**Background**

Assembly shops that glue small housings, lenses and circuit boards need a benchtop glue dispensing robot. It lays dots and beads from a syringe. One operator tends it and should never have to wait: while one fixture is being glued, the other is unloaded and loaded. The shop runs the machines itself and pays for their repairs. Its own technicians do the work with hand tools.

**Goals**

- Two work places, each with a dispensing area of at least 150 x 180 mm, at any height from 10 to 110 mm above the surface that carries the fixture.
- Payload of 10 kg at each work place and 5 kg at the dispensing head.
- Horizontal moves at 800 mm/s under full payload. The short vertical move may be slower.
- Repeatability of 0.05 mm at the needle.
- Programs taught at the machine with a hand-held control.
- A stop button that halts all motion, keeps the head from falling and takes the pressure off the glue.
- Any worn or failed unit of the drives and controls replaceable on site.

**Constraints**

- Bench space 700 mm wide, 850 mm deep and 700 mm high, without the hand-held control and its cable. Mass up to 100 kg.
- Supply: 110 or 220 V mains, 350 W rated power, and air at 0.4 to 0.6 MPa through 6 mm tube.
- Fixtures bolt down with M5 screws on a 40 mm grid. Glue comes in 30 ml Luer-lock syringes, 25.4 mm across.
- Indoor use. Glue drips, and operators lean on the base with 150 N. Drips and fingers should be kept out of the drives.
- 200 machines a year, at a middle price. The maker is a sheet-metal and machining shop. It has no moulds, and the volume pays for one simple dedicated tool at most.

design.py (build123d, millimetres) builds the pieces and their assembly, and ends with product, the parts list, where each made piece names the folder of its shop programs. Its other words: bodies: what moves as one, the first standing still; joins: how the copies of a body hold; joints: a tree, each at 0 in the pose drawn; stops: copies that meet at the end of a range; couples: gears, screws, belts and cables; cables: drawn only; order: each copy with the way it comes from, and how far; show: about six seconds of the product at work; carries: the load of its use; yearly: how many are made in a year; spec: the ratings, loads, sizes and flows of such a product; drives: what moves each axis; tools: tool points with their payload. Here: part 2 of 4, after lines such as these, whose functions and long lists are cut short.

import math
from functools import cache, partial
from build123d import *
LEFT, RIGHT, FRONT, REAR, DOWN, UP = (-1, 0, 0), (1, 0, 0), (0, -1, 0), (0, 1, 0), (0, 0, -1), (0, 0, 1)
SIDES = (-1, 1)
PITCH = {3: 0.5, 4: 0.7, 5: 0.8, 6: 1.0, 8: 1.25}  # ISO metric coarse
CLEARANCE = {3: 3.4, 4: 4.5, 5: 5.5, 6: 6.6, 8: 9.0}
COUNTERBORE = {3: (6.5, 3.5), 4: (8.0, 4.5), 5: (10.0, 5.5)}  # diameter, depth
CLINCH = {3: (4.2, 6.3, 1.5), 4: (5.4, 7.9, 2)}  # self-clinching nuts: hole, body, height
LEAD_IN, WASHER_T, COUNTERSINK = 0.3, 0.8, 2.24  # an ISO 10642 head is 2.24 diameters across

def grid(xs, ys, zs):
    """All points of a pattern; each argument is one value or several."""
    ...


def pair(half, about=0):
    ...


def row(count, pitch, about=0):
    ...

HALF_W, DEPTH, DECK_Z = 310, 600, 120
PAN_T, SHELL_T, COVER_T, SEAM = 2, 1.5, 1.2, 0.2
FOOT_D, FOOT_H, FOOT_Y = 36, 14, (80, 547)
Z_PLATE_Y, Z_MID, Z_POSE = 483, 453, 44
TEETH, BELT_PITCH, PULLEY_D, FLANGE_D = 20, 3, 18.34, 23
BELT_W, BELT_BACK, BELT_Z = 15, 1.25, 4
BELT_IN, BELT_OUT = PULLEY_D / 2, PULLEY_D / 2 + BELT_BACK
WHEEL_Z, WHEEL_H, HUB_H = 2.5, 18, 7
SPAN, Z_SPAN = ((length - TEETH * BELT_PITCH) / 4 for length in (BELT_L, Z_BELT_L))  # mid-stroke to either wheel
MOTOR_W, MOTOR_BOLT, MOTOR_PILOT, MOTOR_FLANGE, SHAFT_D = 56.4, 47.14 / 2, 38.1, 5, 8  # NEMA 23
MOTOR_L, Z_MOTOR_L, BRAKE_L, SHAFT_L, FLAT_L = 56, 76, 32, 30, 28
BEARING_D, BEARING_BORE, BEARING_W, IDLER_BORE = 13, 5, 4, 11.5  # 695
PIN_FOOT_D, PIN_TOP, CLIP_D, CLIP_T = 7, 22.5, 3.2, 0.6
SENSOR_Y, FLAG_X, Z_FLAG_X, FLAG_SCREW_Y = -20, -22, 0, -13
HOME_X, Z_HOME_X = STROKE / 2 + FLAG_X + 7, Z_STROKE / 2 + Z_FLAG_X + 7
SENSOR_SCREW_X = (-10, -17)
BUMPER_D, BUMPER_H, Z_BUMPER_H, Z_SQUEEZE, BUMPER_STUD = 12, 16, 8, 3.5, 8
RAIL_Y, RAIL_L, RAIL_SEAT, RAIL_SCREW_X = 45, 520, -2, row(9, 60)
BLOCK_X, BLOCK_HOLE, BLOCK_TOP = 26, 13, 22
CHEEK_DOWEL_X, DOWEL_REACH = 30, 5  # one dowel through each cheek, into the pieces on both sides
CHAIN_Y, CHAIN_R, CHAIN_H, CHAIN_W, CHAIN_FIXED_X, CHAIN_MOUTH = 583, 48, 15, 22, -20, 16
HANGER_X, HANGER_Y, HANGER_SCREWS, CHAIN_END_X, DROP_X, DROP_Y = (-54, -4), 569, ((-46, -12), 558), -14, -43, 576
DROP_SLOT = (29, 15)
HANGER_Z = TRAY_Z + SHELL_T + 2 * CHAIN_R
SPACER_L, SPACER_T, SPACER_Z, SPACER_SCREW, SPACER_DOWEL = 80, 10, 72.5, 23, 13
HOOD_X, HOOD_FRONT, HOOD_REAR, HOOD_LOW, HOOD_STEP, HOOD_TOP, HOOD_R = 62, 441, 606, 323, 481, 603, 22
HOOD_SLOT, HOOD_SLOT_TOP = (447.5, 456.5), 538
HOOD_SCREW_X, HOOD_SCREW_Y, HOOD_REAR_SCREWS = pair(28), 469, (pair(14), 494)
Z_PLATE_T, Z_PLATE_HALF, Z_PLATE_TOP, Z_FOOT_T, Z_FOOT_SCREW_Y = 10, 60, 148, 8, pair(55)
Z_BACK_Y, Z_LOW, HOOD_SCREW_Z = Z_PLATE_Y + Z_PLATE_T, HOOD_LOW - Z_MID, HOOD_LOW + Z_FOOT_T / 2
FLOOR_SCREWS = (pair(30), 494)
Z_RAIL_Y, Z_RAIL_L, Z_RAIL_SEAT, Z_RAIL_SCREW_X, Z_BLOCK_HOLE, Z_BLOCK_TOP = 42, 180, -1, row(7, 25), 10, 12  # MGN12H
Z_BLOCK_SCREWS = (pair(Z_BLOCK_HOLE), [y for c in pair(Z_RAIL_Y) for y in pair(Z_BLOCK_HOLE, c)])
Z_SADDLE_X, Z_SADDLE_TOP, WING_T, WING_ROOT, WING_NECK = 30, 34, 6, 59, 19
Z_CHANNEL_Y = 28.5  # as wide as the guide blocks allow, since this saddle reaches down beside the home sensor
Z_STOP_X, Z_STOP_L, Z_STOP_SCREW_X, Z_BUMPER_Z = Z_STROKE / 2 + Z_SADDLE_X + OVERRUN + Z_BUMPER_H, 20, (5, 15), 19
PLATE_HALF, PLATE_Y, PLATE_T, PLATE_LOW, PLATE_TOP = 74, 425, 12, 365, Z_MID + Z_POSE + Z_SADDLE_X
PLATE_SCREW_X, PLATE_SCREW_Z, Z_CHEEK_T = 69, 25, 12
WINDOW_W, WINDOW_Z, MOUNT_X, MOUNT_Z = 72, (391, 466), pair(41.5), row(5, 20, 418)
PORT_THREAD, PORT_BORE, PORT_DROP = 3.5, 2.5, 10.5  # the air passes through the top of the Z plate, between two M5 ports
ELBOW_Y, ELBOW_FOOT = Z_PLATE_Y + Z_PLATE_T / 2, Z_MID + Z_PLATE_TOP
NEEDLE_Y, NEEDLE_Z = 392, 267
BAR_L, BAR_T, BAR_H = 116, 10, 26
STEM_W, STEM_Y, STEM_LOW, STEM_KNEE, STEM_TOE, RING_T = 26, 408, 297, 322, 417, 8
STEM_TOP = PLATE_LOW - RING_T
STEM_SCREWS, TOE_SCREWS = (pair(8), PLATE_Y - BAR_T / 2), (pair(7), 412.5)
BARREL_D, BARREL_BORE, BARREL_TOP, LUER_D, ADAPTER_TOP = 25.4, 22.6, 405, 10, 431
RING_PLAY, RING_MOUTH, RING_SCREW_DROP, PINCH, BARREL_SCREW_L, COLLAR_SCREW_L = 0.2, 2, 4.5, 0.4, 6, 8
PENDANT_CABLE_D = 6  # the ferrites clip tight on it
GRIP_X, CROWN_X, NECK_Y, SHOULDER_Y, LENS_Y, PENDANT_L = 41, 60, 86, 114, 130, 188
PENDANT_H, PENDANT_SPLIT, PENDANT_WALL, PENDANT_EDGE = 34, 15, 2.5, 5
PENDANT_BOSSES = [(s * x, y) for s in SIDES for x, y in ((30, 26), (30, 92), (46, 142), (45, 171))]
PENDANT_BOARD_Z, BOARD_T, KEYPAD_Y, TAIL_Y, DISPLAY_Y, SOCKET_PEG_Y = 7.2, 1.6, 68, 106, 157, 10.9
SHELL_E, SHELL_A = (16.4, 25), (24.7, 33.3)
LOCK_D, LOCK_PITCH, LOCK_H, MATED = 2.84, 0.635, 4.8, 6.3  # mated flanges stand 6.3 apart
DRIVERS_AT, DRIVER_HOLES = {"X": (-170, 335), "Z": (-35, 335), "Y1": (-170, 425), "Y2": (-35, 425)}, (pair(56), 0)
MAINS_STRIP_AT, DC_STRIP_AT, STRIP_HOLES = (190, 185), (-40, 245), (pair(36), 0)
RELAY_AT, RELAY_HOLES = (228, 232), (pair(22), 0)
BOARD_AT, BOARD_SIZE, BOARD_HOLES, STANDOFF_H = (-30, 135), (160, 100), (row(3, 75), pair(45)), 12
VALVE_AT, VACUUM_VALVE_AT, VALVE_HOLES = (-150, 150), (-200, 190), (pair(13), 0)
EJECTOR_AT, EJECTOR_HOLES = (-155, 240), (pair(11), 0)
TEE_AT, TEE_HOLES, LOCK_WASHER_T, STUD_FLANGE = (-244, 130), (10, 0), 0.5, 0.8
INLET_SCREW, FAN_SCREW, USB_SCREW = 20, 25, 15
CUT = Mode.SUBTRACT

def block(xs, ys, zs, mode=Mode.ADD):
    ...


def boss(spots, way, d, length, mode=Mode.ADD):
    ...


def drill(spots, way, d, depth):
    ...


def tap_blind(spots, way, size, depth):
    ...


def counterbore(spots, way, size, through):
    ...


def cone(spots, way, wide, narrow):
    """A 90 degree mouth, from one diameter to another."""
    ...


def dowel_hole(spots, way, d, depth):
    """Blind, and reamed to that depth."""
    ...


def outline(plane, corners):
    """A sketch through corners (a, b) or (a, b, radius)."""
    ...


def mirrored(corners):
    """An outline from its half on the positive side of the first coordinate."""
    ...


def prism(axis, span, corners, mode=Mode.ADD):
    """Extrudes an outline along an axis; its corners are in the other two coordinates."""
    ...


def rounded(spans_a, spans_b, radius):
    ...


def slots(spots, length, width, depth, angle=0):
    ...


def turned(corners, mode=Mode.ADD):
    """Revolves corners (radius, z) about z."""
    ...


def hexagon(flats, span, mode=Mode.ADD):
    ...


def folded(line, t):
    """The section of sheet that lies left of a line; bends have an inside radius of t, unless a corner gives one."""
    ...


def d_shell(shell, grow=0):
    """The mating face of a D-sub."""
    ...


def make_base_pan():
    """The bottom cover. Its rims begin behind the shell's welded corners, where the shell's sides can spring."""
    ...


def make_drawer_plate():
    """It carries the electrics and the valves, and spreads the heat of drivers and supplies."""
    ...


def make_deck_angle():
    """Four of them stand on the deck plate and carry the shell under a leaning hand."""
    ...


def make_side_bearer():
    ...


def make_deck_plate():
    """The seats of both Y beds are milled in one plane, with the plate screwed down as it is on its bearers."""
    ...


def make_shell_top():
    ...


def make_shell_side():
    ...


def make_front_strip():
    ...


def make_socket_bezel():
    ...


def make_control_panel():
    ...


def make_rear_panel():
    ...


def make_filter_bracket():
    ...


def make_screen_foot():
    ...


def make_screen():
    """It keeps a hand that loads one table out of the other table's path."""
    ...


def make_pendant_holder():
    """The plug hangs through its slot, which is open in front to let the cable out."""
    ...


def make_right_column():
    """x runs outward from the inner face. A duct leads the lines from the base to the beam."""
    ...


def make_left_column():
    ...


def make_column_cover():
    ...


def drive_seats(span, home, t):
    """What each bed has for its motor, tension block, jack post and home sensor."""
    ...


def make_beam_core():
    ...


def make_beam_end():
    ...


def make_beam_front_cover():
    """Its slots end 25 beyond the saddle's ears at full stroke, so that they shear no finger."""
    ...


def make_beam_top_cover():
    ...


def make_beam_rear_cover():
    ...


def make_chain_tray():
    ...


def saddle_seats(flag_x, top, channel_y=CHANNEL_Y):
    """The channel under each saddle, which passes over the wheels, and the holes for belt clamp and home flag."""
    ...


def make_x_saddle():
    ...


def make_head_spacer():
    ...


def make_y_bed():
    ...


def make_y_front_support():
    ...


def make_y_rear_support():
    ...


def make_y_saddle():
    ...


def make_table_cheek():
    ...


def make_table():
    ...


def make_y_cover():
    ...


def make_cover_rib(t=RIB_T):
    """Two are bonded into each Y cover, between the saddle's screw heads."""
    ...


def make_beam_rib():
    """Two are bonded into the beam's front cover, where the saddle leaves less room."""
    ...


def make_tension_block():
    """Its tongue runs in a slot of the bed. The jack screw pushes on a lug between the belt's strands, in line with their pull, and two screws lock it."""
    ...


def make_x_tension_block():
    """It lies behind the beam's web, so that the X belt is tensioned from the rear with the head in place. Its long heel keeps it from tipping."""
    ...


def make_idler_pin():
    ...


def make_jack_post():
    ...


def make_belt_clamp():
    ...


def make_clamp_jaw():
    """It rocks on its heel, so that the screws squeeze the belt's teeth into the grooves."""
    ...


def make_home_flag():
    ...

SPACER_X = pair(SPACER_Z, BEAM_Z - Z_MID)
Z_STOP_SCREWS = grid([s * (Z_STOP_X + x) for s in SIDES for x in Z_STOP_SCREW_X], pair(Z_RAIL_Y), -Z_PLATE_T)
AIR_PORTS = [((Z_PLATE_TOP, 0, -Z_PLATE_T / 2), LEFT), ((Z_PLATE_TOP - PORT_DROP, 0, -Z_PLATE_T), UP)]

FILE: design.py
def make_z_plate():
    with BuildPart() as plate:
        prism("z", (-Z_PLATE_T, 0), rounded((Z_LOW, Z_PLATE_TOP), pair(Z_PLATE_HALF), 1))
        for s in SIDES:  # rail seats; the inner flank is the shoulder
            block((Z_LOW, Z_PLATE_TOP), (s * (Z_RAIL_Y - 6), s * (Z_RAIL_Y + 7)), (Z_RAIL_SEAT, 0), CUT)
        drill(grid(Z_RAIL_SCREW_X, pair(Z_RAIL_Y), 0), DOWN, 3, Z_PLATE_T)
        drive_seats(Z_SPAN, Z_HOME_X, Z_PLATE_T)
        counterbore(grid(SPACER_X, pair(SPACER_SCREW), 0), DOWN, 5, Z_PLATE_T)
        drill(grid(SPACER_X, SPACER_DOWEL, 0), DOWN, 5, Z_PLATE_T)
        counterbore(Z_STOP_SCREWS, UP, 4, Z_PLATE_T)
        drill(grid(Z_LOW + Z_FOOT_T / 2, Z_FOOT_SCREW_Y, 0), DOWN, CLEARANCE[4], Z_PLATE_T)
        drill(grid(FLOOR_SCREWS[1] - Z_MID, FLOOR_SCREWS[0], 0), DOWN, 4, Z_PLATE_T)
        for mouth, way in AIR_PORTS:
            tap_blind([mouth], way, 5, PORT_THREAD + 0.3)
        drill([AIR_PORTS[0][0]], LEFT, PORT_BORE, PORT_DROP)
    return plate.part


def make_z_foot():
    """The hood's lower end is free to spring, and is screwed to it."""
    front, half = HOOD_FRONT + COVER_T, HOOD_X - COVER_T - SEAM
    with BuildPart() as foot:
        prism("z", (HOOD_LOW, HOOD_LOW + Z_FOOT_T), mirrored([(half, front, 3), (half, Z_PLATE_Y)]))
        tap_blind(grid(Z_FOOT_SCREW_Y, Z_PLATE_Y, HOOD_SCREW_Z), FRONT, 4, 7.5)
        tap_blind(grid(HOOD_SCREW_X, front, HOOD_SCREW_Z), REAR, 3, 8)
        for s in SIDES:
            tap_blind([(s * half, HOOD_SCREW_Y, HOOD_SCREW_Z)], (-s, 0, 0), 3, 8)
    return foot.part


def make_z_stop():
    """It stands in the rail's seat. Its nose ends the bumper's squeeze, with the needle still 0.5 above the table."""
    nose, chin, top = Z_SQUEEZE - Z_BUMPER_H, Z_BUMPER_Z + BUMPER_D / 2 + 3, Z_SADDLE_TOP
    with BuildPart() as stop:
        prism("y", pair(5.9), [(0, Z_RAIL_SEAT), (Z_STOP_L, Z_RAIL_SEAT), (Z_STOP_L, top, 3), (nose, top), (nose, chin), (0, chin, 3)])
        tap_blind(grid(Z_STOP_SCREW_X, 0, Z_RAIL_SEAT), UP, 4, 9)
        tap_blind([(0, 0, Z_BUMPER_Z)], RIGHT, 4, BUMPER_STUD + 1)
    return stop.part


def make_z_saddle():
    under = Z_SADDLE_TOP - WING_T
    with BuildPart() as saddle:
        prism("x", pair(Z_SADDLE_X), mirrored([(WING_ROOT, Z_BLOCK_TOP), (WING_ROOT, under), (PLATE_HALF, under), (PLATE_HALF, Z_SADDLE_TOP)]))
        saddle_seats(Z_FLAG_X, Z_SADDLE_TOP, Z_CHANNEL_Y)
        for s in SIDES:  # the hood's side runs into this notch at the top of the stroke
            prism("z", (under, Z_SADDLE_TOP), rounded((WING_NECK, 2 * Z_SADDLE_X), pair(2, s * (HOOD_X - COVER_T / 2)), 1.7), CUT)
        drill(grid(*Z_BLOCK_SCREWS, Z_SADDLE_TOP), DOWN, CLEARANCE[3], Z_SADDLE_TOP)
        drill(grid((0, *pair(PLATE_SCREW_Z)), pair(PLATE_SCREW_X), Z_SADDLE_TOP), DOWN, 4, WING_T)  # a dowel between two screws
    return saddle.part


def make_z_cheek():
    with BuildPart() as cheek:
        block(pair(Z_SADDLE_X), pair(PLATE_HALF - PLATE_SCREW_X), (0, Z_CHEEK_T))
        drill(grid(pair(PLATE_SCREW_Z), 0, 0), UP, CLEARANCE[4], Z_CHEEK_T)
        drill([(0, 0, 0)], UP, 4, Z_CHEEK_T)
    return cheek.part


PLATE_SCREWS = grid(pair(PLATE_SCREW_X), PLATE_Y, pair(PLATE_SCREW_Z, Z_MID + Z_POSE))
PLATE_DOWELS = grid(pair(PLATE_SCREW_X), PLATE_Y + PLATE_T, Z_MID + Z_POSE)


def make_tool_plate():
    faces = (PLATE_Y, PLATE_Y + PLATE_T)
    with BuildPart() as plate:
        prism("y", faces, rounded(pair(PLATE_HALF), (PLATE_LOW, PLATE_TOP), 1))
        prism("y", faces, rounded(pair(WINDOW_W / 2), WINDOW_Z, 3.5), CUT)  # corners rounded for the cutter
        drill(PLATE_SCREWS, REAR, CLEARANCE[4], PLATE_T)
        dowel_hole(PLATE_DOWELS, FRONT, 4, DOWEL_REACH + 0.5)
        drill(grid(MOUNT_X, PLATE_Y, MOUNT_Z), REAR, 5, PLATE_T)  # M5 for the holder, at five heights
    return plate.part


def make_hood_wrap():
    with BuildPart() as wrap:
        prism("x", pair(HOOD_X), folded([(HOOD_REAR, HOOD_STEP), (HOOD_REAR, HOOD_TOP), (HOOD_FRONT, HOOD_TOP, HOOD_R - COVER_T), (HOOD_FRONT, HOOD_LOW)], COVER_T))
        drill(grid(HOOD_SCREW_X, HOOD_FRONT, HOOD_SCREW_Z), REAR, CLEARANCE[3], COVER_T)
        drill(grid(HOOD_REAR_SCREWS[0], HOOD_REAR, HOOD_REAR_SCREWS[1]), FRONT, CLEARANCE[3], COVER_T)
        drill([(0, ELBOW_Y, HOOD_TOP)], DOWN, 11, COVER_T)  # the outer elbow is screwed into the Z plate through here
        for z in row(6, 9, Z_MID + Z_SPAN):  # the motor's heat leaves here
            prism("y", (HOOD_REAR - COVER_T, HOOD_REAR), rounded(pair(35), pair(2, z), 1.5), CUT)
    return wrap.part


def make_hood_side():
    front, rear, top = HOOD_FRONT + COVER_T, HOOD_REAR - COVER_T, HOOD_TOP - COVER_T
    with BuildPart() as side:
        prism("x", pair(COVER_T / 2), [(front, HOOD_LOW), (Z_BACK_Y, HOOD_LOW), (Z_BACK_Y, HOOD_STEP, 1), (rear, HOOD_STEP), (rear, top, COVER_T), (front, top, HOOD_R - COVER_T)])
        prism("x", pair(COVER_T / 2), rounded(HOOD_SLOT, (HOOD_LOW - 5, HOOD_SLOT_TOP), 1), CUT)
        drill([(COVER_T / 2, HOOD_SCREW_Y, HOOD_SCREW_Z)], LEFT, CLEARANCE[3], COVER_T)
    return side.part


def make_hood_floor():
    rear, rim, half = HOOD_REAR - COVER_T, HOOD_STEP + 21, 60
    with BuildPart() as floor:
        prism("x", pair(half), folded([(Z_BACK_Y, rim), (Z_BACK_Y, HOOD_STEP), (rear - 5, HOOD_STEP)], PAN_T))
        prism("x", pair(22), folded([(rear - 20, HOOD_STEP), (rear, HOOD_STEP), (rear, rim)], PAN_T))
        drill(grid(FLOOR_SCREWS[0], Z_BACK_Y, FLOOR_SCREWS[1]), REAR, CLEARANCE[4], PAN_T)
        drill(grid(HOOD_REAR_SCREWS[0], rear, HOOD_REAR_SCREWS[1]), FRONT, CLINCH[3][0], PAN_T)
        drill(grid(*HANGER_SCREWS, HOOD_STEP), UP, CLEARANCE[4], PAN_T)
        slots([(DROP_X, DROP_Y, HOOD_STEP + PAN_T)], *DROP_SLOT, PAN_T)
    return floor.part


def make_chain_hanger():
    back = HANGER_Y + PAN_T
    with BuildPart() as hanger:
        prism("x", HANGER_X, folded([(DEPTH - 5, HANGER_Z), (back, HANGER_Z), (back, HOOD_STEP), (HANGER_SCREWS[1] - 8, HOOD_STEP)], PAN_T))
        drill(grid(*HANGER_SCREWS, HOOD_STEP), DOWN, CLINCH[4][0], PAN_T)
        drill(grid(CHAIN_END_X, pair(4, CHAIN_Y), HANGER_Z), DOWN, CLINCH[3][0], PAN_T)
    return hanger.part


def make_holder_bar():
    with BuildPart() as bar:
        prism("z", (PLATE_LOW, PLATE_LOW + BAR_H), mirrored([(BAR_L / 2, PLATE_Y - BAR_T, 3), (BAR_L / 2, PLATE_Y)]))
        counterbore(grid(MOUNT_X, PLATE_Y - BAR_T, MOUNT_Z[0]), REAR, 5, BAR_T)
        counterbore(grid(*STEM_SCREWS, PLATE_LOW + BAR_H), DOWN, 4, BAR_H)
    return bar.part


def make_holder_stem():
    with BuildPart() as stem:
        prism("x", pair(STEM_W / 2), [(STEM_Y, STEM_LOW), (STEM_TOE, STEM_LOW), (PLATE_Y, STEM_KNEE, 20), (PLATE_Y, STEM_TOP), (STEM_Y, STEM_TOP)])
        tap_blind(grid(*STEM_SCREWS, STEM_TOP), DOWN, 4, 12)
        tap_blind(grid(*TOE_SCREWS, STEM_LOW), UP, 3, 10)
    return stem.part


def holder_ring(radius, held_d, screw_l, tail, top):
    """A ring round the syringe, with a coned mouth and a tail to the stem. The thumb screw's head lands on a flat in front before its pad can dent the syringe."""
    bore, flat = held_d + RING_PLAY, NEEDLE_Y - held_d / 2 - screw_l + PINCH
    with BuildPart() as ring:
        with BuildSketch(Plane.XY.offset(top)):
            with Locations((0, NEEDLE_Y)):
                Circle(radius)
                Rectangle(STEM_W, tail - NEEDLE_Y, align=(Align.CENTER, Align.MIN))
            if radius > STEM_W / 2:
                fillet(vertices().filter_by(lambda v: NEEDLE_Y + 1 < v.Y < tail - 1), 6)
        extrude(amount=-RING_T)
        block(pair(radius), (flat - 1, flat), (top - RING_T, top), CUT)
        drill([(0, NEEDLE_Y, top)], DOWN, bore, RING_T)
        cone([(0, NEEDLE_Y, top)], DOWN, bore + 2 * RING_MOUTH, bore)
        drill([(0, NEEDLE_Y, top - RING_SCREW_DROP)], FRONT, 4, radius)
    return ring.part


def make_upper_ring():
    with BuildPart() as ring:
        add(holder_ring(18.5, BARREL_D, BARREL_SCREW_L, PLATE_Y, PLATE_LOW))
        drill(grid(*STEM_SCREWS, PLATE_LOW), DOWN, CLEARANCE[4], RING_T)
    return ring.part


def make_lower_ring():
    with BuildPart() as ring:
        add(holder_ring(STEM_W / 2, LUER_D, COLLAR_SCREW_L, STEM_TOE, STEM_LOW))
        drill(grid(*TOE_SCREWS, STEM_LOW), DOWN, CLEARANCE[3], RING_T)
        drill(grid(*TOE_SCREWS, STEM_LOW - RING_T), UP, *COUNTERBORE[3])
    return ring.part


# ---------------------------------------------------------------- boards and pendant

def make_motion_board():
    with BuildPart() as board:
        prism("z", (0, BOARD_T), rounded(pair(BOARD_SIZE[0] / 2), pair(BOARD_SIZE[1] / 2), 2))
        drill(grid(*BOARD_HOLES, 0), UP, 3.2, BOARD_T)
    return board.part


def make_pendant_board():
    with BuildPart() as board:
        prism("z", (0, BOARD_T), mirrored([(36, 4, 8), (36, 98, 5), (52, 124, 5), (52, 181, 10)]))
        drill([(*spot, 0) for spot in PENDANT_BOSSES] + grid(pair(12.5), SOCKET_PEG_Y, 0), UP, 3.2, BOARD_T)
    return board.part


def pendant_form(inset):
    rim = mirrored([(GRIP_X, 0, 12), (GRIP_X, NECK_Y, 40), (CROWN_X, SHOULDER_Y, 22), (CROWN_X, PENDANT_L, 16)])
    with BuildPart() as form:
        with BuildSketch(Plane.XY.offset(inset)):
            add(outline(Plane.XY, rim))
            if inset:
                offset(amount=-inset)
        extrude(amount=PENDANT_H - 2 * inset)
        fillet(form.edges().filter_by(Plane.XY), PENDANT_EDGE - inset)
    return form.part


@cache
def pendant_case():
    """The whole case, before it is split into bottom, top and lens. The bosses pinch the board between them."""
    board_top = PENDANT_BOARD_Z + BOARD_T
    at = lambda z: [(*spot, z) for spot in PENDANT_BOSSES]
    with BuildPart() as case:
        add(pendant_form(0))
        add(pendant_form(PENDANT_WALL), mode=CUT)
        boss(at(1), UP, 9.5, PENDANT_BOARD_Z - 1)
        boss(at(board_top), UP, 7, PENDANT_H - 1 - board_top)
        drill(at(0), UP, 6.2, 4)
        drill(at(0), UP, 3.3, board_top)
        drill(at(board_top), UP, 2.3, 11)
        prism("y", (0, PENDANT_WALL), rounded(pair(16), pair(6.6, PENDANT_SPLIT), 1), CUT)
        block(pair(19), pair(1.5, TAIL_Y), (PENDANT_H - PENDANT_WALL, PENDANT_H), CUT)  # the keypad's tail
    return case.part


@cache
def make_pendant_bottom():
    with BuildPart() as bottom:
        add(pendant_case())
        block(pair(CROWN_X), (0, PENDANT_L), (PENDANT_SPLIT, PENDANT_H), CUT)
        drill([(*spot, PENDANT_BOARD_Z + 1) for spot in PENDANT_BOSSES], UP, 8, PENDANT_SPLIT)
    return bottom.part


def pendant_lid(span):
    with BuildPart() as lid:
        block(pair(CROWN_X + 1), span, (PENDANT_SPLIT, PENDANT_H + 1))
        boss([(x, y, PENDANT_BOARD_Z + 1) for x, y in PENDANT_BOSSES if span[0] < y < span[1]], UP, 8, PENDANT_SPLIT)
        add(pendant_case(), mode=Mode.INTERSECT)
    return lid.part


def make_pendant_top():
    return pendant_lid((-1, LENS_Y))


def make_pendant_lens():
    return pendant_lid((LENS_Y + 0.3, PENDANT_L + 1))


# ---------------------------------------------------------------- bought: fasteners

def shank(d, length):
    turned([(0, -length), (0.39 * d, -length), (d / 2, 0.12 * d - length), (d / 2, 0), (0, 0)])


def make_cap_screw(d, length):
    head, key = {3: (5.5, 2.5), 4: (7, 3), 5: (8.5, 4), 6: (10, 5), 8: (13, 6)}[d]
    with BuildPart() as screw:
        shank(d, length)
        turned([(0, 0), (head / 2, 0), (head / 2, 0.9 * d), (head / 2 - 0.1 * d, d), (0, d)])
        hexagon(key, (0.45 * d, d), CUT)
    return screw.part


def make_pan_screw(d, length):
    head, high = {2.9: (5.5, 2.4), 3: (5.6, 2.4), 4: (8, 3.1)}[d]
    with BuildPart() as screw:
        shank(d, length)
        turned([(0, 0), (head / 2, 0), (head / 2, high, 0.55 * high), (0, high)])
        block(pair(0.27 * head), pair(0.1 * d), (0.45 * high, high), CUT)
        block(pair(0.1 * d), pair(0.27 * head), (0.45 * high, high), CUT)
    return screw.part


def make_countersunk_screw(d, length):
    head = COUNTERSINK * d / 2
    with BuildPart() as screw:
        shank(d, length)
        turned([(0, 0), (head, 0), (0, -head)])
        hexagon(d / 2 + 0.5, (-0.44 * d, 0), CUT)
    return screw.part


def make_thumb_screw(length):
    """Knurled, with a nylon pad at its tip."""
    with BuildPart() as screw:
        turned([(0, -length), (1.5, -length), (1.5, 0.8 - length), (2, 1 - length), (2, 0), (4, 0), (4, 4.5, 0.6), (0, 4.5)])
    return screw.part


def make_set_screw():
    with BuildPart() as screw:
        shank(4, 5)
        hexagon(2, (-2, 0), CUT)
    return screw.part


def make_dowel(d, length):
    with BuildPart() as dowel:
        boss([(0, 0, 0)], UP, d, length)
        chamfer(dowel.edges().filter_by(GeomType.CIRCLE), d / 10)
    return dowel.part


def make_sleeve(bore, d, length):
    with BuildPart() as sleeve:
        turned([(bore / 2, 0), (d / 2, 0), (d / 2, length), (bore / 2, length)])
    return sleeve.part


def make_nut(d, flats, high):
    with BuildPart() as nut:
        hexagon(flats, (0, high))
        drill([(0, 0, 0)], UP, d, high)
    return nut.part


def make_clinch_nut(d):
    hole, body, high = CLINCH[d]
    with BuildPart() as nut:
        turned([(d / 2, -0.9), (hole / 2, -0.9), (hole / 2, 0), (body / 2, 0), (body / 2, high), (d / 2, high)])
    return nut.part


def make_weld_stud():
    with BuildPart() as stud:
        turned([(0, 0), (2.75, 0), (2.75, STUD_FLANGE), (2, STUD_FLANGE), (2, 10), (0, 10)])
    return stud.part


def make_grommet(length, width, deep):
    """A flanged liner for a slot, or for a round hole if length and width are the same."""
    with BuildPart() as grommet:
        for grow, low, high, mode in ((0, -deep, 0, Mode.ADD), (3, 0, 1.5, Mode.ADD), (-3, -deep, 1.5, CUT)):
            with BuildSketch(Plane.XY.offset(low)):
                SlotOverall(length + grow, width + grow) if length > width else Circle((width + grow) / 2)
            extrude(amount=high - low, mode=mode)
    return grommet.part


def make_bearing_ring(seat_d, race, width):
    with BuildPart() as ring:
        turned([(seat_d / 2, 0), (race, 0), (race, 1), (race - 0.7, width / 2), (race, width - 1), (race, width), (seat_d / 2, width)])
    return ring.part


def make_e_clip():
    with BuildPart() as clip:
        add(make_sleeve(CLIP_D, 7, CLIP_T))
        block((0, 4), pair(1.35), (0, CLIP_T), CUT)
    return clip.part


def make_foot():
    with BuildPart() as foot:
        turned([(0, 0), (FOOT_D / 2 - 3, 0, 2), (FOOT_D / 2, FOOT_H), (3, FOOT_H), (3, FOOT_H + 12), (0, FOOT_H + 12)])
    return foot.part


def make_bumper(high):
    with BuildPart() as bumper:
        turned([(0, -BUMPER_STUD), (2, -BUMPER_STUD), (2, 0), (BUMPER_D / 2, 0), (BUMPER_D / 2, high, 1.5), (0, high)])
    return bumper.part


# ---------------------------------------------------------------- bought: guides and drives

def rail_section(width, high, play=0):
    half, race = width / 2 + play, 0.68 * high
    return mirrored([(half, 0), (half, race - 1.6 + play), (half - 1.2, race - 0.4 + play), (half - 1.2, race + 0.4 - play), (half, race + 1.6 - play), (half, high + play)])


def guide_rail(width, high, length, screws, size, seat_d, seat_z):
    with BuildPart() as rail:
        prism("x", pair(length / 2), rail_section(width, high))
        drill(grid(screws, 0, 0), UP, size + 0.5, high)
        drill(grid(screws, 0, seat_z), UP, seat_d, high)
    return rail.part


def guide_block(rail, width, length, steel, zs, holes, size, depth):
    with BuildPart() as body:
        block(pair(steel / 2), pair(width / 2), zs)
        prism("x", pair(length / 2), rounded(pair(width / 2 - 0.4), (zs[0], zs[1] - 0.6), 1))  # end caps and wipers
        prism("x", pair(length / 2), rail_section(*rail, 0.03), CUT)
        drill(grid(*holes, zs[1]), DOWN, size, depth)
    return body.part


RAIL_HEAD_Z, Z_RAIL_HEAD_Z = 7.2, 3.5


def make_rail():
    return guide_rail(15, 12.5, RAIL_L, RAIL_SCREW_X, 4, 7.5, RAIL_HEAD_Z)


def make_z_rail():
    return guide_rail(12, 8, Z_RAIL_L, Z_RAIL_SCREW_X, 3, 6, Z_RAIL_HEAD_Z)


def make_guide_block():
    return guide_block((15, 12.5), 34, 40.1, 23.1, (4.5, BLOCK_TOP - RAIL_SEAT), (0, pair(BLOCK_HOLE)), 4, 6)


def make_z_guide_block():
    return guide_block((12, 8), 27, 45.4, 32.4, (3, Z_BLOCK_TOP - Z_RAIL_SEAT), [pair(Z_BLOCK_HOLE)] * 2, 3, 3.5)


def motor_socket(length):
    return -MOTOR_W / 2 - 6, 0, 8 - length


def make_motor(length):
    half = MOTOR_W / 2
    with BuildPart() as motor:
        prism("z", (-length, 0), rounded(pair(half), pair(half), 4))
        for x, y, _ in grid(pair(half), pair(half), 0):  # the stack's corners leave room for the screws
            prism("z", (-length, -MOTOR_FLANGE), rounded(pair(9.5, x), pair(9.5, y), 4.8), CUT)
        boss([(0, 0, 0)], UP, MOTOR_PILOT, 1.6)
        drill(grid(pair(MOTOR_BOLT), pair(MOTOR_BOLT), 0), DOWN, 5, MOTOR_FLANGE)
        drill([(0, 0, 1.6)], DOWN, SHAFT_D + 0.06, length + 1.6)
        drill([(0, 0, -11)], DOWN, 36, length - 22)
        x, _, z = motor_socket(length)
        block((x, -half), pair(8), pair(4.5, z))
    return motor.part


def make_rotor(length, tail=0):
    with BuildPart() as rotor:
        boss([(0, 0, SHAFT_L)], DOWN, SHAFT_D, SHAFT_L + length + tail - 1)
        ends = rotor.edges().filter_by(GeomType.CIRCLE).sort_by(Axis.Z)
        chamfer([ends[0], ends[-1]], 0.5)
        boss([(0, 0, -11.05)], DOWN, 35.4, length - 22.1)
        block((SHAFT_D / 2 - 0.5, SHAFT_D), pair(4), (SHAFT_L - FLAT_L, SHAFT_L), CUT)
    return rotor.part


def make_brake():
    with BuildPart() as brake:
        turned([(4.2, 0), (27, 0), (27, -BRAKE_L, 2), (0, -BRAKE_L), (0, 4 - BRAKE_L), (4.2, 4 - BRAKE_L)])
        block((-33, -25), pair(4), (-14, -6))
    return brake.part


def toothed_wheel():
    with BuildSketch(Plane.XY.offset(1)) as teeth:
        Circle(PULLEY_D / 2)
        with PolarLocations(PULLEY_D / 2 - 0.3, TEETH):
            Circle(0.95, mode=CUT)
    extrude(teeth.sketch, WHEEL_H - 2)
    boss(grid(0, 0, (0, WHEEL_H - 1)), UP, FLANGE_D, 1)


def make_pulley():
    with BuildPart() as pulley:
        toothed_wheel()
        boss([(0, 0, 0)], DOWN, 18, HUB_H)
        drill([(0, 0, WHEEL_H)], DOWN, SHAFT_D + 0.02, WHEEL_H + HUB_H)
        for way in (RIGHT, REAR):
            drill([(0, 0, -HUB_H / 2)], way, 4, 9)
    return pulley.part


def make_idler():
    with BuildPart() as idler:
        toothed_wheel()
        drill([(0, 0, 0)], UP, IDLER_BORE, WHEEL_H)
        drill(grid(0, 0, (0, WHEEL_H - BEARING_W)), UP, BEARING_D, BEARING_W)
    return idler.part


def make_belt(span):
    with BuildPart() as belt:  # its corded back, without the teeth
        with BuildSketch():
            SlotCenterToCenter(2 * span, 2 * BELT_OUT)
            SlotCenterToCenter(2 * span, 2 * BELT_IN, mode=CUT)
        extrude(amount=BELT_W)
    return belt.part


SENSOR_PLUG_Z = -12


def make_home_sensor():
    with BuildPart() as sensor:
        block((-21, 7), pair(6.5), (0, 3))
        block(pair(3.5), pair(6.5), (3, 20))
        block(pair(3.5), pair(2.5), (11, 20), CUT)
        block(pair(2.5), pair(4), (SENSOR_PLUG_Z, 0))
        drill(grid(SENSOR_SCREW_X, 0, 0), UP, CLEARANCE[3], 3)
    return sensor.part


def make_chain_end():
    """The drag chain's end bracket with its first link."""
    with BuildPart() as end:
        prism("y", pair(CHAIN_W / 2), [(-5, 0), (CHAIN_MOUTH, 0, 5), (CHAIN_MOUTH, CHAIN_H, 5), (4, CHAIN_H), (-5, 3)])
        block((-5, CHAIN_MOUTH), pair(CHAIN_W / 2 - 2), (1.5, CHAIN_H), CUT)
        block((6, 11), pair(CHAIN_W / 2), (CHAIN_H - 1.2, CHAIN_H))
        drill(grid(0, pair(4), 0), UP, CLEARANCE[3], 1.5)
    return end.part


# ---------------------------------------------------------------- bought: electrics

TERMINAL_Z, TERMINAL_PITCH, LUG_T = 14, 9.5, 3


def supply_terminals(size, count):
    return grid(row(count, TERMINAL_PITCH), 7 - size[1] / 2, TERMINAL_Z + 2)


def make_supply(size, holes, thread, terminals):
    width, length = size
    with BuildPart() as supply:
        block(pair(width / 2), pair(length / 2), (0, 30))
        block(pair(width / 2 - 1), (-length / 2, 16 - length / 2), (TERMINAL_Z, 30), CUT)
        boss(supply_terminals(size, terminals), DOWN, 6.5, 2)
        slots(grid(row(7, 9), length / 2 - 38, 30), 50, 4, 1, 90)
        drill(grid(*holes, 0), UP, thread, 5.5)
    return supply.part


DRIVER_PLUGS = {"signal": (-32, -32, 18), "minus": (8, -32, 18), "plus": (15, -32, 18), "motor": (33, -32, 18)}


def make_driver():
    with BuildPart() as driver:
        block(pair(59), (-26, 37.5), (0, LUG_T))
        block(pair(51), (-26, 37.5), (LUG_T, 34))
        for xs in ((-46, -18), (3, 46)):
            block(xs, (-38, -26), (5, 18))
        for y in row(6, 8, 8):
            block(pair(44), pair(2, y), (31, 34), CUT)
        drill(grid(*DRIVER_HOLES, 0), UP, 3.5, LUG_T)
    return driver.part


STRIP_WAYS = row(6, 10)


def make_terminal_strip():
    with BuildPart() as strip:
        block(pair(41), pair(11), (0, LUG_T))
        block(pair(31), pair(11), (LUG_T, TERMINAL_Z + 3))
        for x in STRIP_WAYS:
            block(pair(4.2, x), pair(11), (TERMINAL_Z - 2, TERMINAL_Z + 3), CUT)
        boss(grid(STRIP_WAYS, pair(5.5), TERMINAL_Z), DOWN, 6.5, 2)
        drill(grid(*STRIP_HOLES, 0), UP, CLEARANCE[3], LUG_T)
    return strip.part


RELAY_TABS = {"common": (8, 7, 30), "contact": (-8, 7, 30), "coil plus": (8, -7, 30), "coil minus": (-8, -7, 30)}


def make_relay():
    with BuildPart() as relay:
        prism("z", (0, LUG_T), rounded(pair(26), pair(6), 3))
        prism("z", (0, 23), rounded(pair(16), pair(13.5), 1))
        for x, y, z in RELAY_TABS.values():
            block(pair(3.15, x), pair(0.4, y), (23, z))
        drill(grid(*RELAY_HOLES, 0), UP, CLEARANCE[3], LUG_T)
    return relay.part


INLET_TABS = {"live": (-8, 5, -42), "neutral": (8, 5, -42), "earth": (0, -6, -42)}


def make_mains_inlet():
    with BuildPart() as inlet:  # IEC 60320 C14
        prism("z", (0, LUG_T), rounded(pair(INLET_SCREW + 4), pair(17.5), 4))
        prism("z", (-35, 0), rounded(pair(13.7), pair(15.7), 2))
        prism("z", (-14, LUG_T), mirrored([(7.5, -13), (12, -8), (12, 3.5)]), CUT)
        for x, y in ((-7, -3), (7, -3), (0, -7)):
            block(pair(1, x), pair(2, y), (-14, -1))
        block(pair(11), (7, 14), (LUG_T, LUG_T + 1))  # fuse drawer
        for x, y, z in INLET_TABS.values():
            block(pair(3.15, x), pair(0.4, y), (z, -35))
        drill(grid(pair(INLET_SCREW), 0, 0), UP, CLEARANCE[3], LUG_T)
    return inlet.part


ROCKER_TABS = {"live in": (8, 5, -28), "live out": (-8, 5, -28), "neutral in": (8, -5, -28), "neutral out": (-8, -5, -28)}


def make_rocker_switch():
    with BuildPart() as switch:
        prism("z", (0, 2), rounded(pair(15.5), pair(12.5), 1.5))
        block(pair(13.9), pair(10.9), (-20, 0))
        for s in SIDES:  # sprung barbs
            prism("y", pair(4), [(s * 13.9, -SHELL_T), (s * 14.5, -SHELL_T), (s * 13.9, -7)])
            block((s * 11.9, s * 12.9), pair(10.9), (-14, -0.5), CUT)
        block(pair(11), pair(9), (-3, 2), CUT)
        for x, y, z in ROCKER_TABS.values():
            block(pair(0.4, x), pair(3.15, y), (z, -20))
    return switch.part


def make_rocker():
    with BuildPart() as rocker:
        prism("y", pair(9), [(-11, -3), (11, -3), (11, 2.5), (0, 3, 20), (-11, 6)])
    return rocker.part


def make_fan():
    with BuildPart() as fan:
        prism("z", (0, 15), rounded(pair(30), pair(30), 4))
        drill([(0, 0, 0)], UP, 57, 15)
        block(pair(29), pair(2), (13, 15))
        block(pair(2), pair(29), (13, 15))
        boss([(0, 0, 1)], UP, 26, 14)
        with PolarLocations(19, 7):
            with Locations(Pos(0, 0, 7) * Rot(40, 0, 0)):
                Box(16, 13, 1)
        drill(grid(pair(FAN_SCREW), pair(FAN_SCREW), 0), UP, 4, 15)
    return fan.part


def make_panel_socket(shell, pins):
    """Its flange has a 4-40 insert at each end."""
    with BuildPart() as socket:
        prism("z", (-1, 0), rounded(pair(shell[1] / 2 + 2.9), pair(6.25), 1))
        prism("z", (-11, -1), rounded(pair(shell[0] / 2 + 1.4), pair(5.4), 2))
        boss(grid(pair(shell[1] / 2), 0, 0), DOWN, 5, 4)
        prism("z", (0, 6), d_shell(shell))
        drill(pins, DOWN, 1, 5)
        drill(grid(pair(shell[1] / 2), 0, 0), DOWN, LOCK_D, 4)
    return socket.part


def make_screw_lock():
    with BuildPart() as lock:
        hexagon(4.75, (0, LOCK_H))
        boss([(0, 0, 0)], DOWN, LOCK_D, 5)
        drill([(0, 0, LOCK_H)], DOWN, LOCK_D, 4)
    return lock.part


PLUG_SCREWS = pair(SHELL_E[1] / 2)


def make_pendant_socket():
    with BuildPart() as socket:
        block(pair(15.5), pair(PENDANT_SPLIT - PENDANT_BOARD_Z - BOARD_T), (-16, 0))
        prism("z", (0, 6), d_shell(SHELL_E))
        boss(grid(PLUG_SCREWS, 0, 0), UP, 5, MATED)  # screw locks
        drill(grid(PLUG_SCREWS, 0, MATED), DOWN, LOCK_D, 4)
    return socket.part


PLUG_L, PLUG_SHOULDER, PLUG_SCREW_L = 32, 11, 14


def make_plug():
    with BuildPart() as plug:
        prism("y", pair(7.5), mirrored([(16.5, 0), (16.5, PLUG_SHOULDER, 2), (9.3, PLUG_SHOULDER, 1), (8, 24, 3)]))
        fillet(plug.edges().filter_by(Plane.XZ).filter_by(lambda e: e.center().Z > 0.1), 1.5)
        turned([(0, 23), (5.5, 23), (4, PLUG_L), (0, PLUG_L)])
        prism("z", (-5.9, 0), d_shell(SHELL_E, 0.55))
        prism("z", (-5.9, 0), d_shell(SHELL_E, -0.01), CUT)  # the grip of its shell and pins
        drill(grid(PLUG_SCREWS, 0, 0), UP, 3.1, PLUG_SHOULDER)
    return plug.part

def make_plug_screw():
    with BuildPart() as screw:
        turned([(0, -PLUG_SCREW_L), (LOCK_D / 2, -PLUG_SCREW_L), (LOCK_D / 2, 0), (2.2, 0), (2.2, 6), (3, 6), (3, 15, 0.8), (0, 15)])
    return screw.part


def make_ferrite():
    with BuildPart() as ferrite:
        turned([(PENDANT_CABLE_D / 2, -17), (9.5, -17, 4), (9.5, 17, 4), (PENDANT_CABLE_D / 2, 17)])
    return ferrite.part


def make_usb_socket():
    with BuildPart() as socket:  # USB type A
        prism("z", (0, 2), rounded(pair(19), pair(6.5), 4))
        prism("z", (-22, 0), rounded(pair(8.7), pair(4.7), 2))
        block(pair(6.25), pair(2.55), (-8, 2), CUT)
        block(pair(5.5), (0.2, 2), (-8, 1))
        drill(grid(pair(USB_SCREW), 0, 0), UP, CLEARANCE[3], 2)
    return socket.part


BUTTON_TABS = grid(pair(3.5), 0, -28)


def button_body(d):
    boss([(0, 0, 0)], DOWN, d, 12)
    boss([(0, 0, -12)], DOWN, d - 2, 10)
    for x, y, z in BUTTON_TABS:
        block(pair(0.25, x), pair(1.4, y), (z, -22))


def make_stop_button():
    with BuildPart() as button:
        turned([(0, 0), (10.5, 0), (10, 7, 1), (0, 7)])
        button_body(16)
    return button.part


def make_stop_cap():
    with BuildPart() as cap:
        turned([(0, 7), (8.3, 7), (8.3, 12, 2.5), (0, 12)])
    return cap.part


def make_start_button():
    with BuildPart() as button:
        prism("z", (0, 7), rounded(pair(9.5), pair(9.5), 1))
        button_body(16)
    return button.part


def make_start_cap():
    with BuildPart() as cap:
        prism("z", (7, 12), rounded(pair(8), pair(8), 1.5))
        fillet(cap.edges().group_by(Axis.Z)[-1], 1)
    return cap.part


def make_deck_button():
    with BuildPart() as button:
        turned([(0, 0), (12.5, 0), (12.5, 0.8), (10, 2.5), (8, 2.5), (8, 1), (7.5, 1), (7.5, 2.2, 0.8), (0, 2.2)])
        button_body(19)
    return button.part


LAMP_TAIL = 20


def make_lamp():
    with BuildPart() as lamp:
        turned([(0, -LAMP_TAIL), (3, -LAMP_TAIL), (3, -12), (4, -12), (4, 0), (5, 0), (5, 2, 1.5), (0, 2)])
    return lamp.part


def make_display():
    with BuildPart() as display:
        block(pair(39), pair(22), (11, 12.6))
        block(pair(36), pair(18), (12.6, 19))
        block(pair(32), pair(15), (18.5, 19), CUT)
        for y in pair(20):  # pin headers
            block(pair(10), pair(1.25, y), (0, 11))
    return display.part


def make_keypad():
    with BuildPart() as keypad:
        prism("z", (0, 0.5), rounded(pair(34), pair(56), 4))
        with BuildSketch(Plane.XY.offset(0.5)):
            with GridLocations(13, 13.5, 5, 8):
                Rectangle(10, 9.5)
        extrude(amount=0.4)
    return keypad.part


# ---------------------------------------------------------------- bought: air and glue

GAUGE_DEEP, GAUGE_PORT, GAUGE_GRIP, GAUGE_SEAL_T = 24, 42, 7, 1
GLASS_D, GLASS_Z = 40.6, (4.5, 5.5)  # the glass lies on a shoulder under the bezel's rolled rim, with room to grow


def make_gauge():
    with BuildPart() as gauge:
        turned([(0, 1), (19.5, 1), (19.5, 6), (22, 6, 1), (23.5, 0), (20, 0), (20, -GAUGE_DEEP), (5, -GAUGE_DEEP), (5, -GAUGE_PORT),
                (1.2, -GAUGE_PORT), (1.2, -GAUGE_DEEP), (0, -GAUGE_DEEP)])
        drill([(0, 0, GLASS_Z[0])], UP, GLASS_D + 0.4, GLASS_Z[1] - GLASS_Z[0])
    return gauge.part


def make_gauge_dial():
    with BuildPart() as dial:
        boss([(0, 0, 1)], UP, 39, 1)
        with BuildSketch(Plane.XY.offset(2)):
            with PolarLocations(16, 21, -45, 270, endpoint=True):
                Rectangle(4, 0.7)
        extrude(amount=-0.4, mode=CUT)
        drill([(0, 0, 1)], UP, 2, 1)
    return dial.part


def make_gauge_pointer():
    with BuildPart() as pointer:
        turned([(0, 1), (1, 1), (1, 2), (2, 2), (2, 3.5), (0, 3.5)])
        prism("z", (2.8, 3.3), [(-11, -10.7), (-10.7, -11), (4.5, 3.2), (3.2, 4.5)])
    return pointer.part


def make_gauge_glass():
    with BuildPart() as glass:
        boss([(0, 0, GLASS_Z[0])], UP, GLASS_D, GLASS_Z[1] - GLASS_Z[0])
    return glass.part


def make_gauge_clamp():
    back = -GAUGE_DEEP - 2.5
    with BuildPart() as clamp:
        prism("y", pair(9), folded([(-25, -SHELL_T), (-25, back), (25, back), (25, -SHELL_T)], 1.5))
        drill([(0, 0, back)], UP, 10.5, 1.5)
    return clamp.part


def push_in(ports):
    """Push-in fittings: each port is (mouth, the way it faces, the tube that it takes)."""
    for mouth, way, tube in ports:
        inward = tuple(-v for v in way)
        boss([mouth], inward, tube + 5, 10)
        drill([mouth], inward, tube, 8)
        drill([mouth], inward, tube - 1.5, 12)


CONNECTOR_PORT = ((0, 0, -20), DOWN, 4)


def make_gauge_connector():
    with BuildPart() as connector:
        hexagon(14, (-10, 0))
        push_in([CONNECTOR_PORT])
        drill([(0, 0, 0)], DOWN, 10, GAUGE_GRIP + GAUGE_SEAL_T)
    return connector.part


REGULATOR_PORTS = {"gauge": ((-12, -8, -46), DOWN, 4), "in": ((0, -8, -46), DOWN, 6), "out": ((12, -8, -46), DOWN, 4)}


def make_regulator():
    with BuildPart() as regulator:
        prism("z", (-36, 0), rounded(pair(19), pair(19), 4))
        turned([(0, 0), (15, 0), (15, 12), (13, 12), (12, 28), (4, 28), (4, 42), (0, 42)])
        push_in(REGULATOR_PORTS.values())
    return regulator.part


def fluted(d, span, count):
    with BuildSketch(Plane.XY.offset(span[0])) as sketch:
        with PolarLocations(d / 2 + 0.9, count):
            Circle(1.7)
    extrude(sketch.sketch, span[1] - span[0], mode=CUT)


def make_regulator_knob():
    with BuildPart() as knob:
        turned([(4, 28), (16.5, 28, 1), (16, 50, 3), (0, 50), (0, 42), (4, 42)])
        fluted(32.5, (33, 50), 12)
    return knob.part


def make_ring_nut():
    with BuildPart() as nut:
        turned([(15, 0), (19.5, 0), (19.5, 8, 1.5), (15, 8)])
        fluted(39, (2, 8), 12)
    return nut.part


FILTER_PORTS = {"in": ((-30, 0, -22), LEFT, 6), "out": ((30, 0, -22), RIGHT, 6)}


def make_air_filter():
    with BuildPart() as unit:
        prism("z", (-34, 0), rounded(pair(20), pair(20), 5))
        turned([(0, 48), (13.5, 48, 2), (14, 22), (12, 22), (12, 13), (15, 13), (15, -34), (17, -34), (17, -72, 10), (4, -72), (4, -80), (0, -80)])
        push_in(FILTER_PORTS.values())
    return unit.part


BULKHEAD_PORTS = {"outside": ((0, 0, 10), UP, 6), "inside": ((0, 0, -18), DOWN, 6)}


def make_bulkhead():
    with BuildPart() as union:
        hexagon(15, (0, 5))
        boss([(0, 0, 10)], DOWN, 12, 28)
        push_in(BULKHEAD_PORTS.values())
        drill([(0, 0, 10)], DOWN, 4.5, 28)
    return union.part


THROTTLE_PORTS = {"in": ((-6, 0, -28), DOWN, 4), "out": ((6, 0, -28), DOWN, 4)}


def make_throttle():
    with BuildPart() as throttle:  # its knob turns on the valve's own needle
        prism("z", (-18, 0), rounded(pair(12), pair(8), 2))
        turned([(0, 0), (6, 0), (6, 9), (2.5, 9), (2.5, 14), (5.5, 14), (5.5, 26, 1), (0, 26)])
        push_in(THROTTLE_PORTS.values())
    return throttle.part


VACUUM_VALVE_PORTS = {"supply": ((0, -28, 12), FRONT, 4), "work": ((-5, 28, 12), REAR, 4)}
VALVE_PORTS = {**VACUUM_VALVE_PORTS, "exhaust": ((5, 28, 24), REAR, 4)}
VALVE_PLUG = ((0, -16, 44), FRONT)


def make_valve(ports):
    with BuildPart() as valve:
        block(pair(17), pair(6), (0, LUG_T))
        block(pair(9.8), pair(18), (0, 32))
        prism("z", (32, 56), rounded(pair(9), pair(10), 3))
        block(pair(5), (VALVE_PLUG[0][1], -10), pair(4, VALVE_PLUG[0][2]))
        push_in(ports.values())
        drill(grid(*VALVE_HOLES, 0), UP, CLEARANCE[3], LUG_T)
    return valve.part


EJECTOR_PORTS, EJECTOR_EXHAUST = {"supply": ((0, 24, 12), REAR, 4), "vacuum": ((0, -24, 24), FRONT, 4)}, (0, 4, 32)


def make_ejector():
    with BuildPart() as ejector:
        block(pair(15), pair(5), (0, LUG_T))
        block(pair(7), pair(14), (0, 32))
        push_in(EJECTOR_PORTS.values())
        drill([EJECTOR_EXHAUST], DOWN, 5, 8)
        drill(grid(*EJECTOR_HOLES, 0), UP, CLEARANCE[3], LUG_T)
    return ejector.part


def make_silencer():
    with BuildPart() as silencer:
        turned([(0, -5), (2.5, -5), (2.5, 0), (3.5, 3), (2.5, 14, 1), (0, 14)])
        hexagon(8, (0, 3))
    return silencer.part


TEE_PORTS = {"in": ((0, 16, 12), REAR, 6), "regulator": ((0, -16, 12), FRONT, 6), "vacuum": ((-16, 0, 12), LEFT, 4)}


def make_tee():
    with BuildPart() as tee:
        block((-6, 14), pair(5), (0, LUG_T))
        block(pair(6), pair(6), (0, 18))
        push_in(TEE_PORTS.values())
        drill([TEE_PORTS["in"][0]], FRONT, 4.5, 32)
        drill([TEE_PORTS["vacuum"][0]], RIGHT, 2.5, 16)
        drill(grid(*TEE_HOLES, 0), UP, CLEARANCE[3], LUG_T)
    return tee.part


ELBOW_Z, ELBOW_REACH = 10, 20
ELBOW_PORT = ((0, -ELBOW_REACH, ELBOW_Z), FRONT, 4)
OUTER_ELBOW = Pos(0, ELBOW_Y, ELBOW_FOOT)
INNER_ELBOW = Plane((0, Z_BACK_Y, ELBOW_FOOT - PORT_DROP), UP, REAR).location


def make_elbow():
    with BuildPart() as elbow:
        hexagon(8, (0, 5.5))
        turned([(0, -PORT_THREAD), (2.5, -PORT_THREAD), (2.5, 0), (3.9, 0), (3.9, 5.5), (4.8, 5.5), (4.8, 15, 1), (0, 15)])
        boss([(0, 0, ELBOW_Z)], FRONT, 7.5, ELBOW_REACH)
        push_in([ELBOW_PORT])
        drill([(0, 0, -PORT_THREAD)], UP, 3, ELBOW_Z + PORT_THREAD + 2)
        drill([(0, 0, ELBOW_Z)], FRONT, PORT_BORE, ELBOW_REACH)
    return elbow.part


LUER_LOW = STEM_LOW - RING_T


def make_syringe():
    outer, bore = BARREL_D / 2, BARREL_BORE / 2
    with BuildPart() as barrel:
        prism("z", (BARREL_TOP - 2.5, BARREL_TOP), rounded(pair(20), pair(13.5), 9))
        turned([(0, BARREL_TOP), (outer, BARREL_TOP), (outer, STEM_LOW + 4), (8, STEM_LOW), (LUER_D / 2, STEM_LOW), (LUER_D / 2, LUER_LOW, 0.4), (3.9, LUER_LOW),
                (3.9, STEM_LOW - 1), (2.24, STEM_LOW - 1), (2, LUER_LOW - 1), (0, LUER_LOW - 1)])  # Luer cone, 6%
        turned([(0, BARREL_TOP), (bore, BARREL_TOP), (bore, STEM_LOW + 5.5), (1.1, STEM_LOW + 1), (1.1, LUER_LOW - 1), (0, LUER_LOW - 1)], CUT)
    return barrel.part


def make_piston():
    lip = BARREL_BORE / 2 + 0.04
    with BuildPart() as piston:
        turned([(0, 0), (lip, 5), (lip, 16), (lip - 1, 16), (lip - 1, 6), (0, 1.5)])
    return piston.part


def make_needle():
    top = LUER_LOW + 5
    with BuildPart() as needle:
        turned([(0.2, NEEDLE_Z), (0.45, NEEDLE_Z), (1.7, LUER_LOW - 7), (3, LUER_LOW - 4), (3.2, top), (2.18, top), (2, LUER_LOW - 1), (1.1, LUER_LOW - 6)])
    return needle.part


O_RING_Z = BARREL_TOP - 6


def make_adapter():
    """A quarter turn hooks it under the barrel's flange."""
    top = BARREL_TOP + 5
    with BuildPart() as adapter:
        prism("z", (BARREL_TOP - 7, top), rounded(pair(24), pair(11), 7))
        drill([(0, 0, BARREL_TOP)], DOWN, 42.5, 2.55)
        block(pair(14.5), pair(11), (BARREL_TOP - 7, BARREL_TOP), CUT)
        turned([(0, O_RING_Z - 4), (11, O_RING_Z - 4), (11, O_RING_Z - 1.8), (9.1, O_RING_Z - 1.8), (9.1, O_RING_Z + 1.8), (11, O_RING_Z + 1.8), (11, top + 2, 1),
                (4, top + 4), (3.5, top + 10), (5, top + 11), (5, ADAPTER_TOP, 2), (0, ADAPTER_TOP)])
        drill([(0, 0, ADAPTER_TOP)], DOWN, 2.5, 40)
    return adapter.part


def make_o_ring():
    with BuildPart() as ring:
        Torus((18 + 2.65) / 2, 2.65 / 2)
    return ring.part


# ---------------------------------------------------------------- parts list

ALU, SHEET, STEEL = "aluminium 6061-T6", "steel DC01", "mild steel S235"
WHITE, ANODISED, ZINC, BLACK, PLUG_BLUE = "#dcdddb paint", "aluminium", "zinc steel", "black plastic", "#2a2c94 plastic"
PIECES, MAKERS = {}, {}


def made(name, maker, material, finish, **words):
    PIECES[name], MAKERS[name] = {"folder": name.lower().replace(" ", "_"), "material": material, "finish": finish, **words}, maker


def bought(name, maker, sold_as, finish=None, material=None, grams=None, **words):
    given = {"finish": finish, "material": material, "grams": grams}
    PIECES[name], MAKERS[name] = {"bought": sold_as, **{k: v for k, v in given.items() if v}, **words}, maker


def threads(spots, way, d, length, male=False, pitch=None):
    return [{"male": male, "d": d, "pitch": pitch or PITCH[d], "from": spot, "to": tuple(Vector(spot) + Vector(way) * length)} for spot in spots]


SHEET_CAP_SCREWS = ((3, 8), (4, 10), (6, 12))  # like the pan screws, they clamp too little metal to keep their preload by stretch


def fastener(kind, d, length):
    """The name of a standard screw or pin, which is listed at its first use."""
    standard, maker, size = {"Cap screw": ("ISO4762", make_cap_screw, "M"), "Pan screw": ("ISO7045", make_pan_screw, "M"),
                             "Countersunk screw": ("ISO10642", make_countersunk_screw, "M"),
                             "Tapping screw": ("TAPPING", make_pan_screw, ""), "Dowel": ("ISO2338", make_dowel, "")}[kind]
    name = f"{kind} {size}{d}x{length}"
    patch = " with nylon thread lock patch to DIN 267-28" * (kind == "Pan screw" or kind == "Cap screw" and (d, length) in SHEET_CAP_SCREWS)
    bought(name, lambda: maker(d, length), f"{standard} {size}{d}x{length}{patch}", "blackened steel" if kind == "Cap screw" else None)
    return name


made("Base pan", make_base_pan, SHEET, WHITE)
made("Drawer plate", make_drawer_plate, "aluminium 5052-H32", "aluminium")
made("Deck angle", make_deck_angle, SHEET, ZINC)
made("Side bearer", make_side_bearer, STEEL, ZINC)
made("Deck plate", make_deck_plate, STEEL, ZINC)
made("Shell top", make_shell_top, SHEET, WHITE)
made("Shell side", make_shell_side, SHEET, WHITE)
made("Front strip", make_front_strip, SHEET, WHITE)
made("Socket bezel", make_socket_bezel, SHEET, "black paint")
made("Control panel", make_control_panel, SHEET, WHITE)
made("Rear panel", make_rear_panel, SHEET, WHITE)
made("Filter bracket", make_filter_bracket, SHEET, ZINC)
made("Screen foot", make_screen_foot, SHEET, WHITE)
made("Screen", make_screen, "PC", "clear")
made("Pendant holder", make_pendant_holder, SHEET, WHITE)
made("Right column", make_right_column, ALU, WHITE)
made("Left column", make_left_column, ALU, WHITE)
made("Column cover", make_column_cover, SHEET, WHITE)
made("Beam core", make_beam_core, "aluminium 6063-T6", ANODISED)
made("Beam end", make_beam_end, ALU, ANODISED)
made("Beam front cover", make_beam_front_cover, SHEET, WHITE)
made("Beam top cover", make_beam_top_cover, SHEET, WHITE)
made("Beam rear cover", make_beam_rear_cover, SHEET, WHITE)
made("Chain tray", make_chain_tray, SHEET, ZINC)
made("X saddle", make_x_saddle, ALU, ANODISED)
made("Head spacer", make_head_spacer, ALU, ANODISED)
made("Y bed", make_y_bed, ALU, ANODISED)
made("Y front support", make_y_front_support, ALU, ANODISED)
made("Y rear support", make_y_rear_support, ALU, ANODISED)
made("Y saddle", make_y_saddle, ALU, ANODISED)
made("Table cheek", make_table_cheek, ALU, ANODISED)
made("Table", make_table, ALU, ANODISED)
made("Y cover", make_y_cover, SHEET, WHITE)
made("Cover rib", make_cover_rib, STEEL, ZINC)
made("Beam rib", make_beam_rib, STEEL, ZINC)
made("Tension block", make_tension_block, ALU, ANODISED)
made("X tension block", make_x_tension_block, ALU, ANODISED)
made("Idler pin", make_idler_pin, "alloy steel 42CrMo4", "blackened steel")  # bar bought quenched and tempered
made("Jack post", make_jack_post, "stainless steel 303", "stainless steel")
made("Belt clamp", make_belt_clamp, ALU, ANODISED)
made("Clamp jaw", make_clamp_jaw, ALU, ANODISED)
made("Home flag", make_home_flag, SHEET, ZINC)
made("Z plate", make_z_plate, ALU, ANODISED)
made("Z foot", make_z_foot, ALU, ANODISED)
made("Z stop", make_z_stop, ALU, ANODISED)
made("Z saddle", make_z_saddle, ALU, ANODISED)
made("Z cheek", make_z_cheek, ALU, ANODISED)
made("Tool plate", make_tool_plate, ALU, ANODISED)
made("Hood wrap", make_hood_wrap, SHEET, WHITE)
made("Hood side", make_hood_side, SHEET, WHITE)
made("Hood floor", make_hood_floor, SHEET, WHITE)
made("Chain hanger", make_chain_hanger, SHEET, ZINC)
made("Holder bar", make_holder_bar, ALU, ANODISED)
made("Holder stem", make_holder_stem, ALU, ANODISED)
made("Upper ring", make_upper_ring, ALU, ANODISED)
made("Lower ring", make_lower_ring, ALU, ANODISED)
made("Motion board", make_motion_board, "FR4", "green plastic")
made("Pendant board", make_pendant_board, "FR4", "green plastic")
made("Pendant bottom", make_pendant_bottom, "PA12", "#858b93 plastic")
made("Pendant top", make_pendant_top, "PA12", "#858b93 plastic")
made("Pendant lens", make_pendant_lens, "resin", "#43282b clear plastic")

ORIGIN = [(0, 0, 0)]
XY_MOTOR = "low-inductance stepper motor NEMA 23, 57 x 56, 1.3 N m, 4 A, shaft 8 x 30 for a radial load of 175 N at 21.5 mm from the flange"
Z_MOTOR = "low-inductance stepper motor NEMA 23, 57 x 76, 2.3 N m, 4 A, shaft 8 x 30 for a radial load of 175 N at 21.5 mm from the flange, with power-off brake 24 V 6 W, 2 N m"
IDLER = "toothed idler HTD 3M, 20 teeth, 15 wide, bore 5, complete with its two ball bearings"
GAUGE, ROCKER = "panel pressure gauge 40 mm, 0 to 1 MPa", "rocker switch KCD4, two poles, 250 V 16 A"
STOP, START = "latching stop push button 16 mm, normally closed, 24 V 3 A", "push button 16 mm square, normally open, 24 V 3 A"
bought("Foot", make_foot, "rubber foot 36 x 14 with M6 stud", "black rubber", "rubber", 22, threads=threads([(0, 0, FOOT_H)], UP, 6, 12, True))
for piece, high, rating in (("Bumper", BUMPER_H, "3 J in 7 mm"), ("Z bumper", Z_BUMPER_H, "1.5 J in 3.5 mm")):
    bought(piece, partial(make_bumper, high), f"polyurethane rubber bumper {BUMPER_D} x {high}, 90 Shore A, {rating}, with M4 stud", "black rubber", "TPU", high / 8 + 1,
           threads=threads(ORIGIN, DOWN, 4, BUMPER_STUD, True))
bought("Rail", make_rail, "linear guide rail EGR15U x 520", "steel", "bearing steel 100Cr6", 650)
bought("Guide block", make_guide_block, "linear guide ball block EGH15SA", "steel", "bearing steel 100Cr6", 90,
       threads=threads(grid(0, pair(BLOCK_HOLE), BLOCK_TOP - RAIL_SEAT), DOWN, 4, 6))
bought("Z rail", make_z_rail, f"linear guide rail MGNR12 x {Z_RAIL_L}", "steel", "bearing steel 100Cr6", 117)
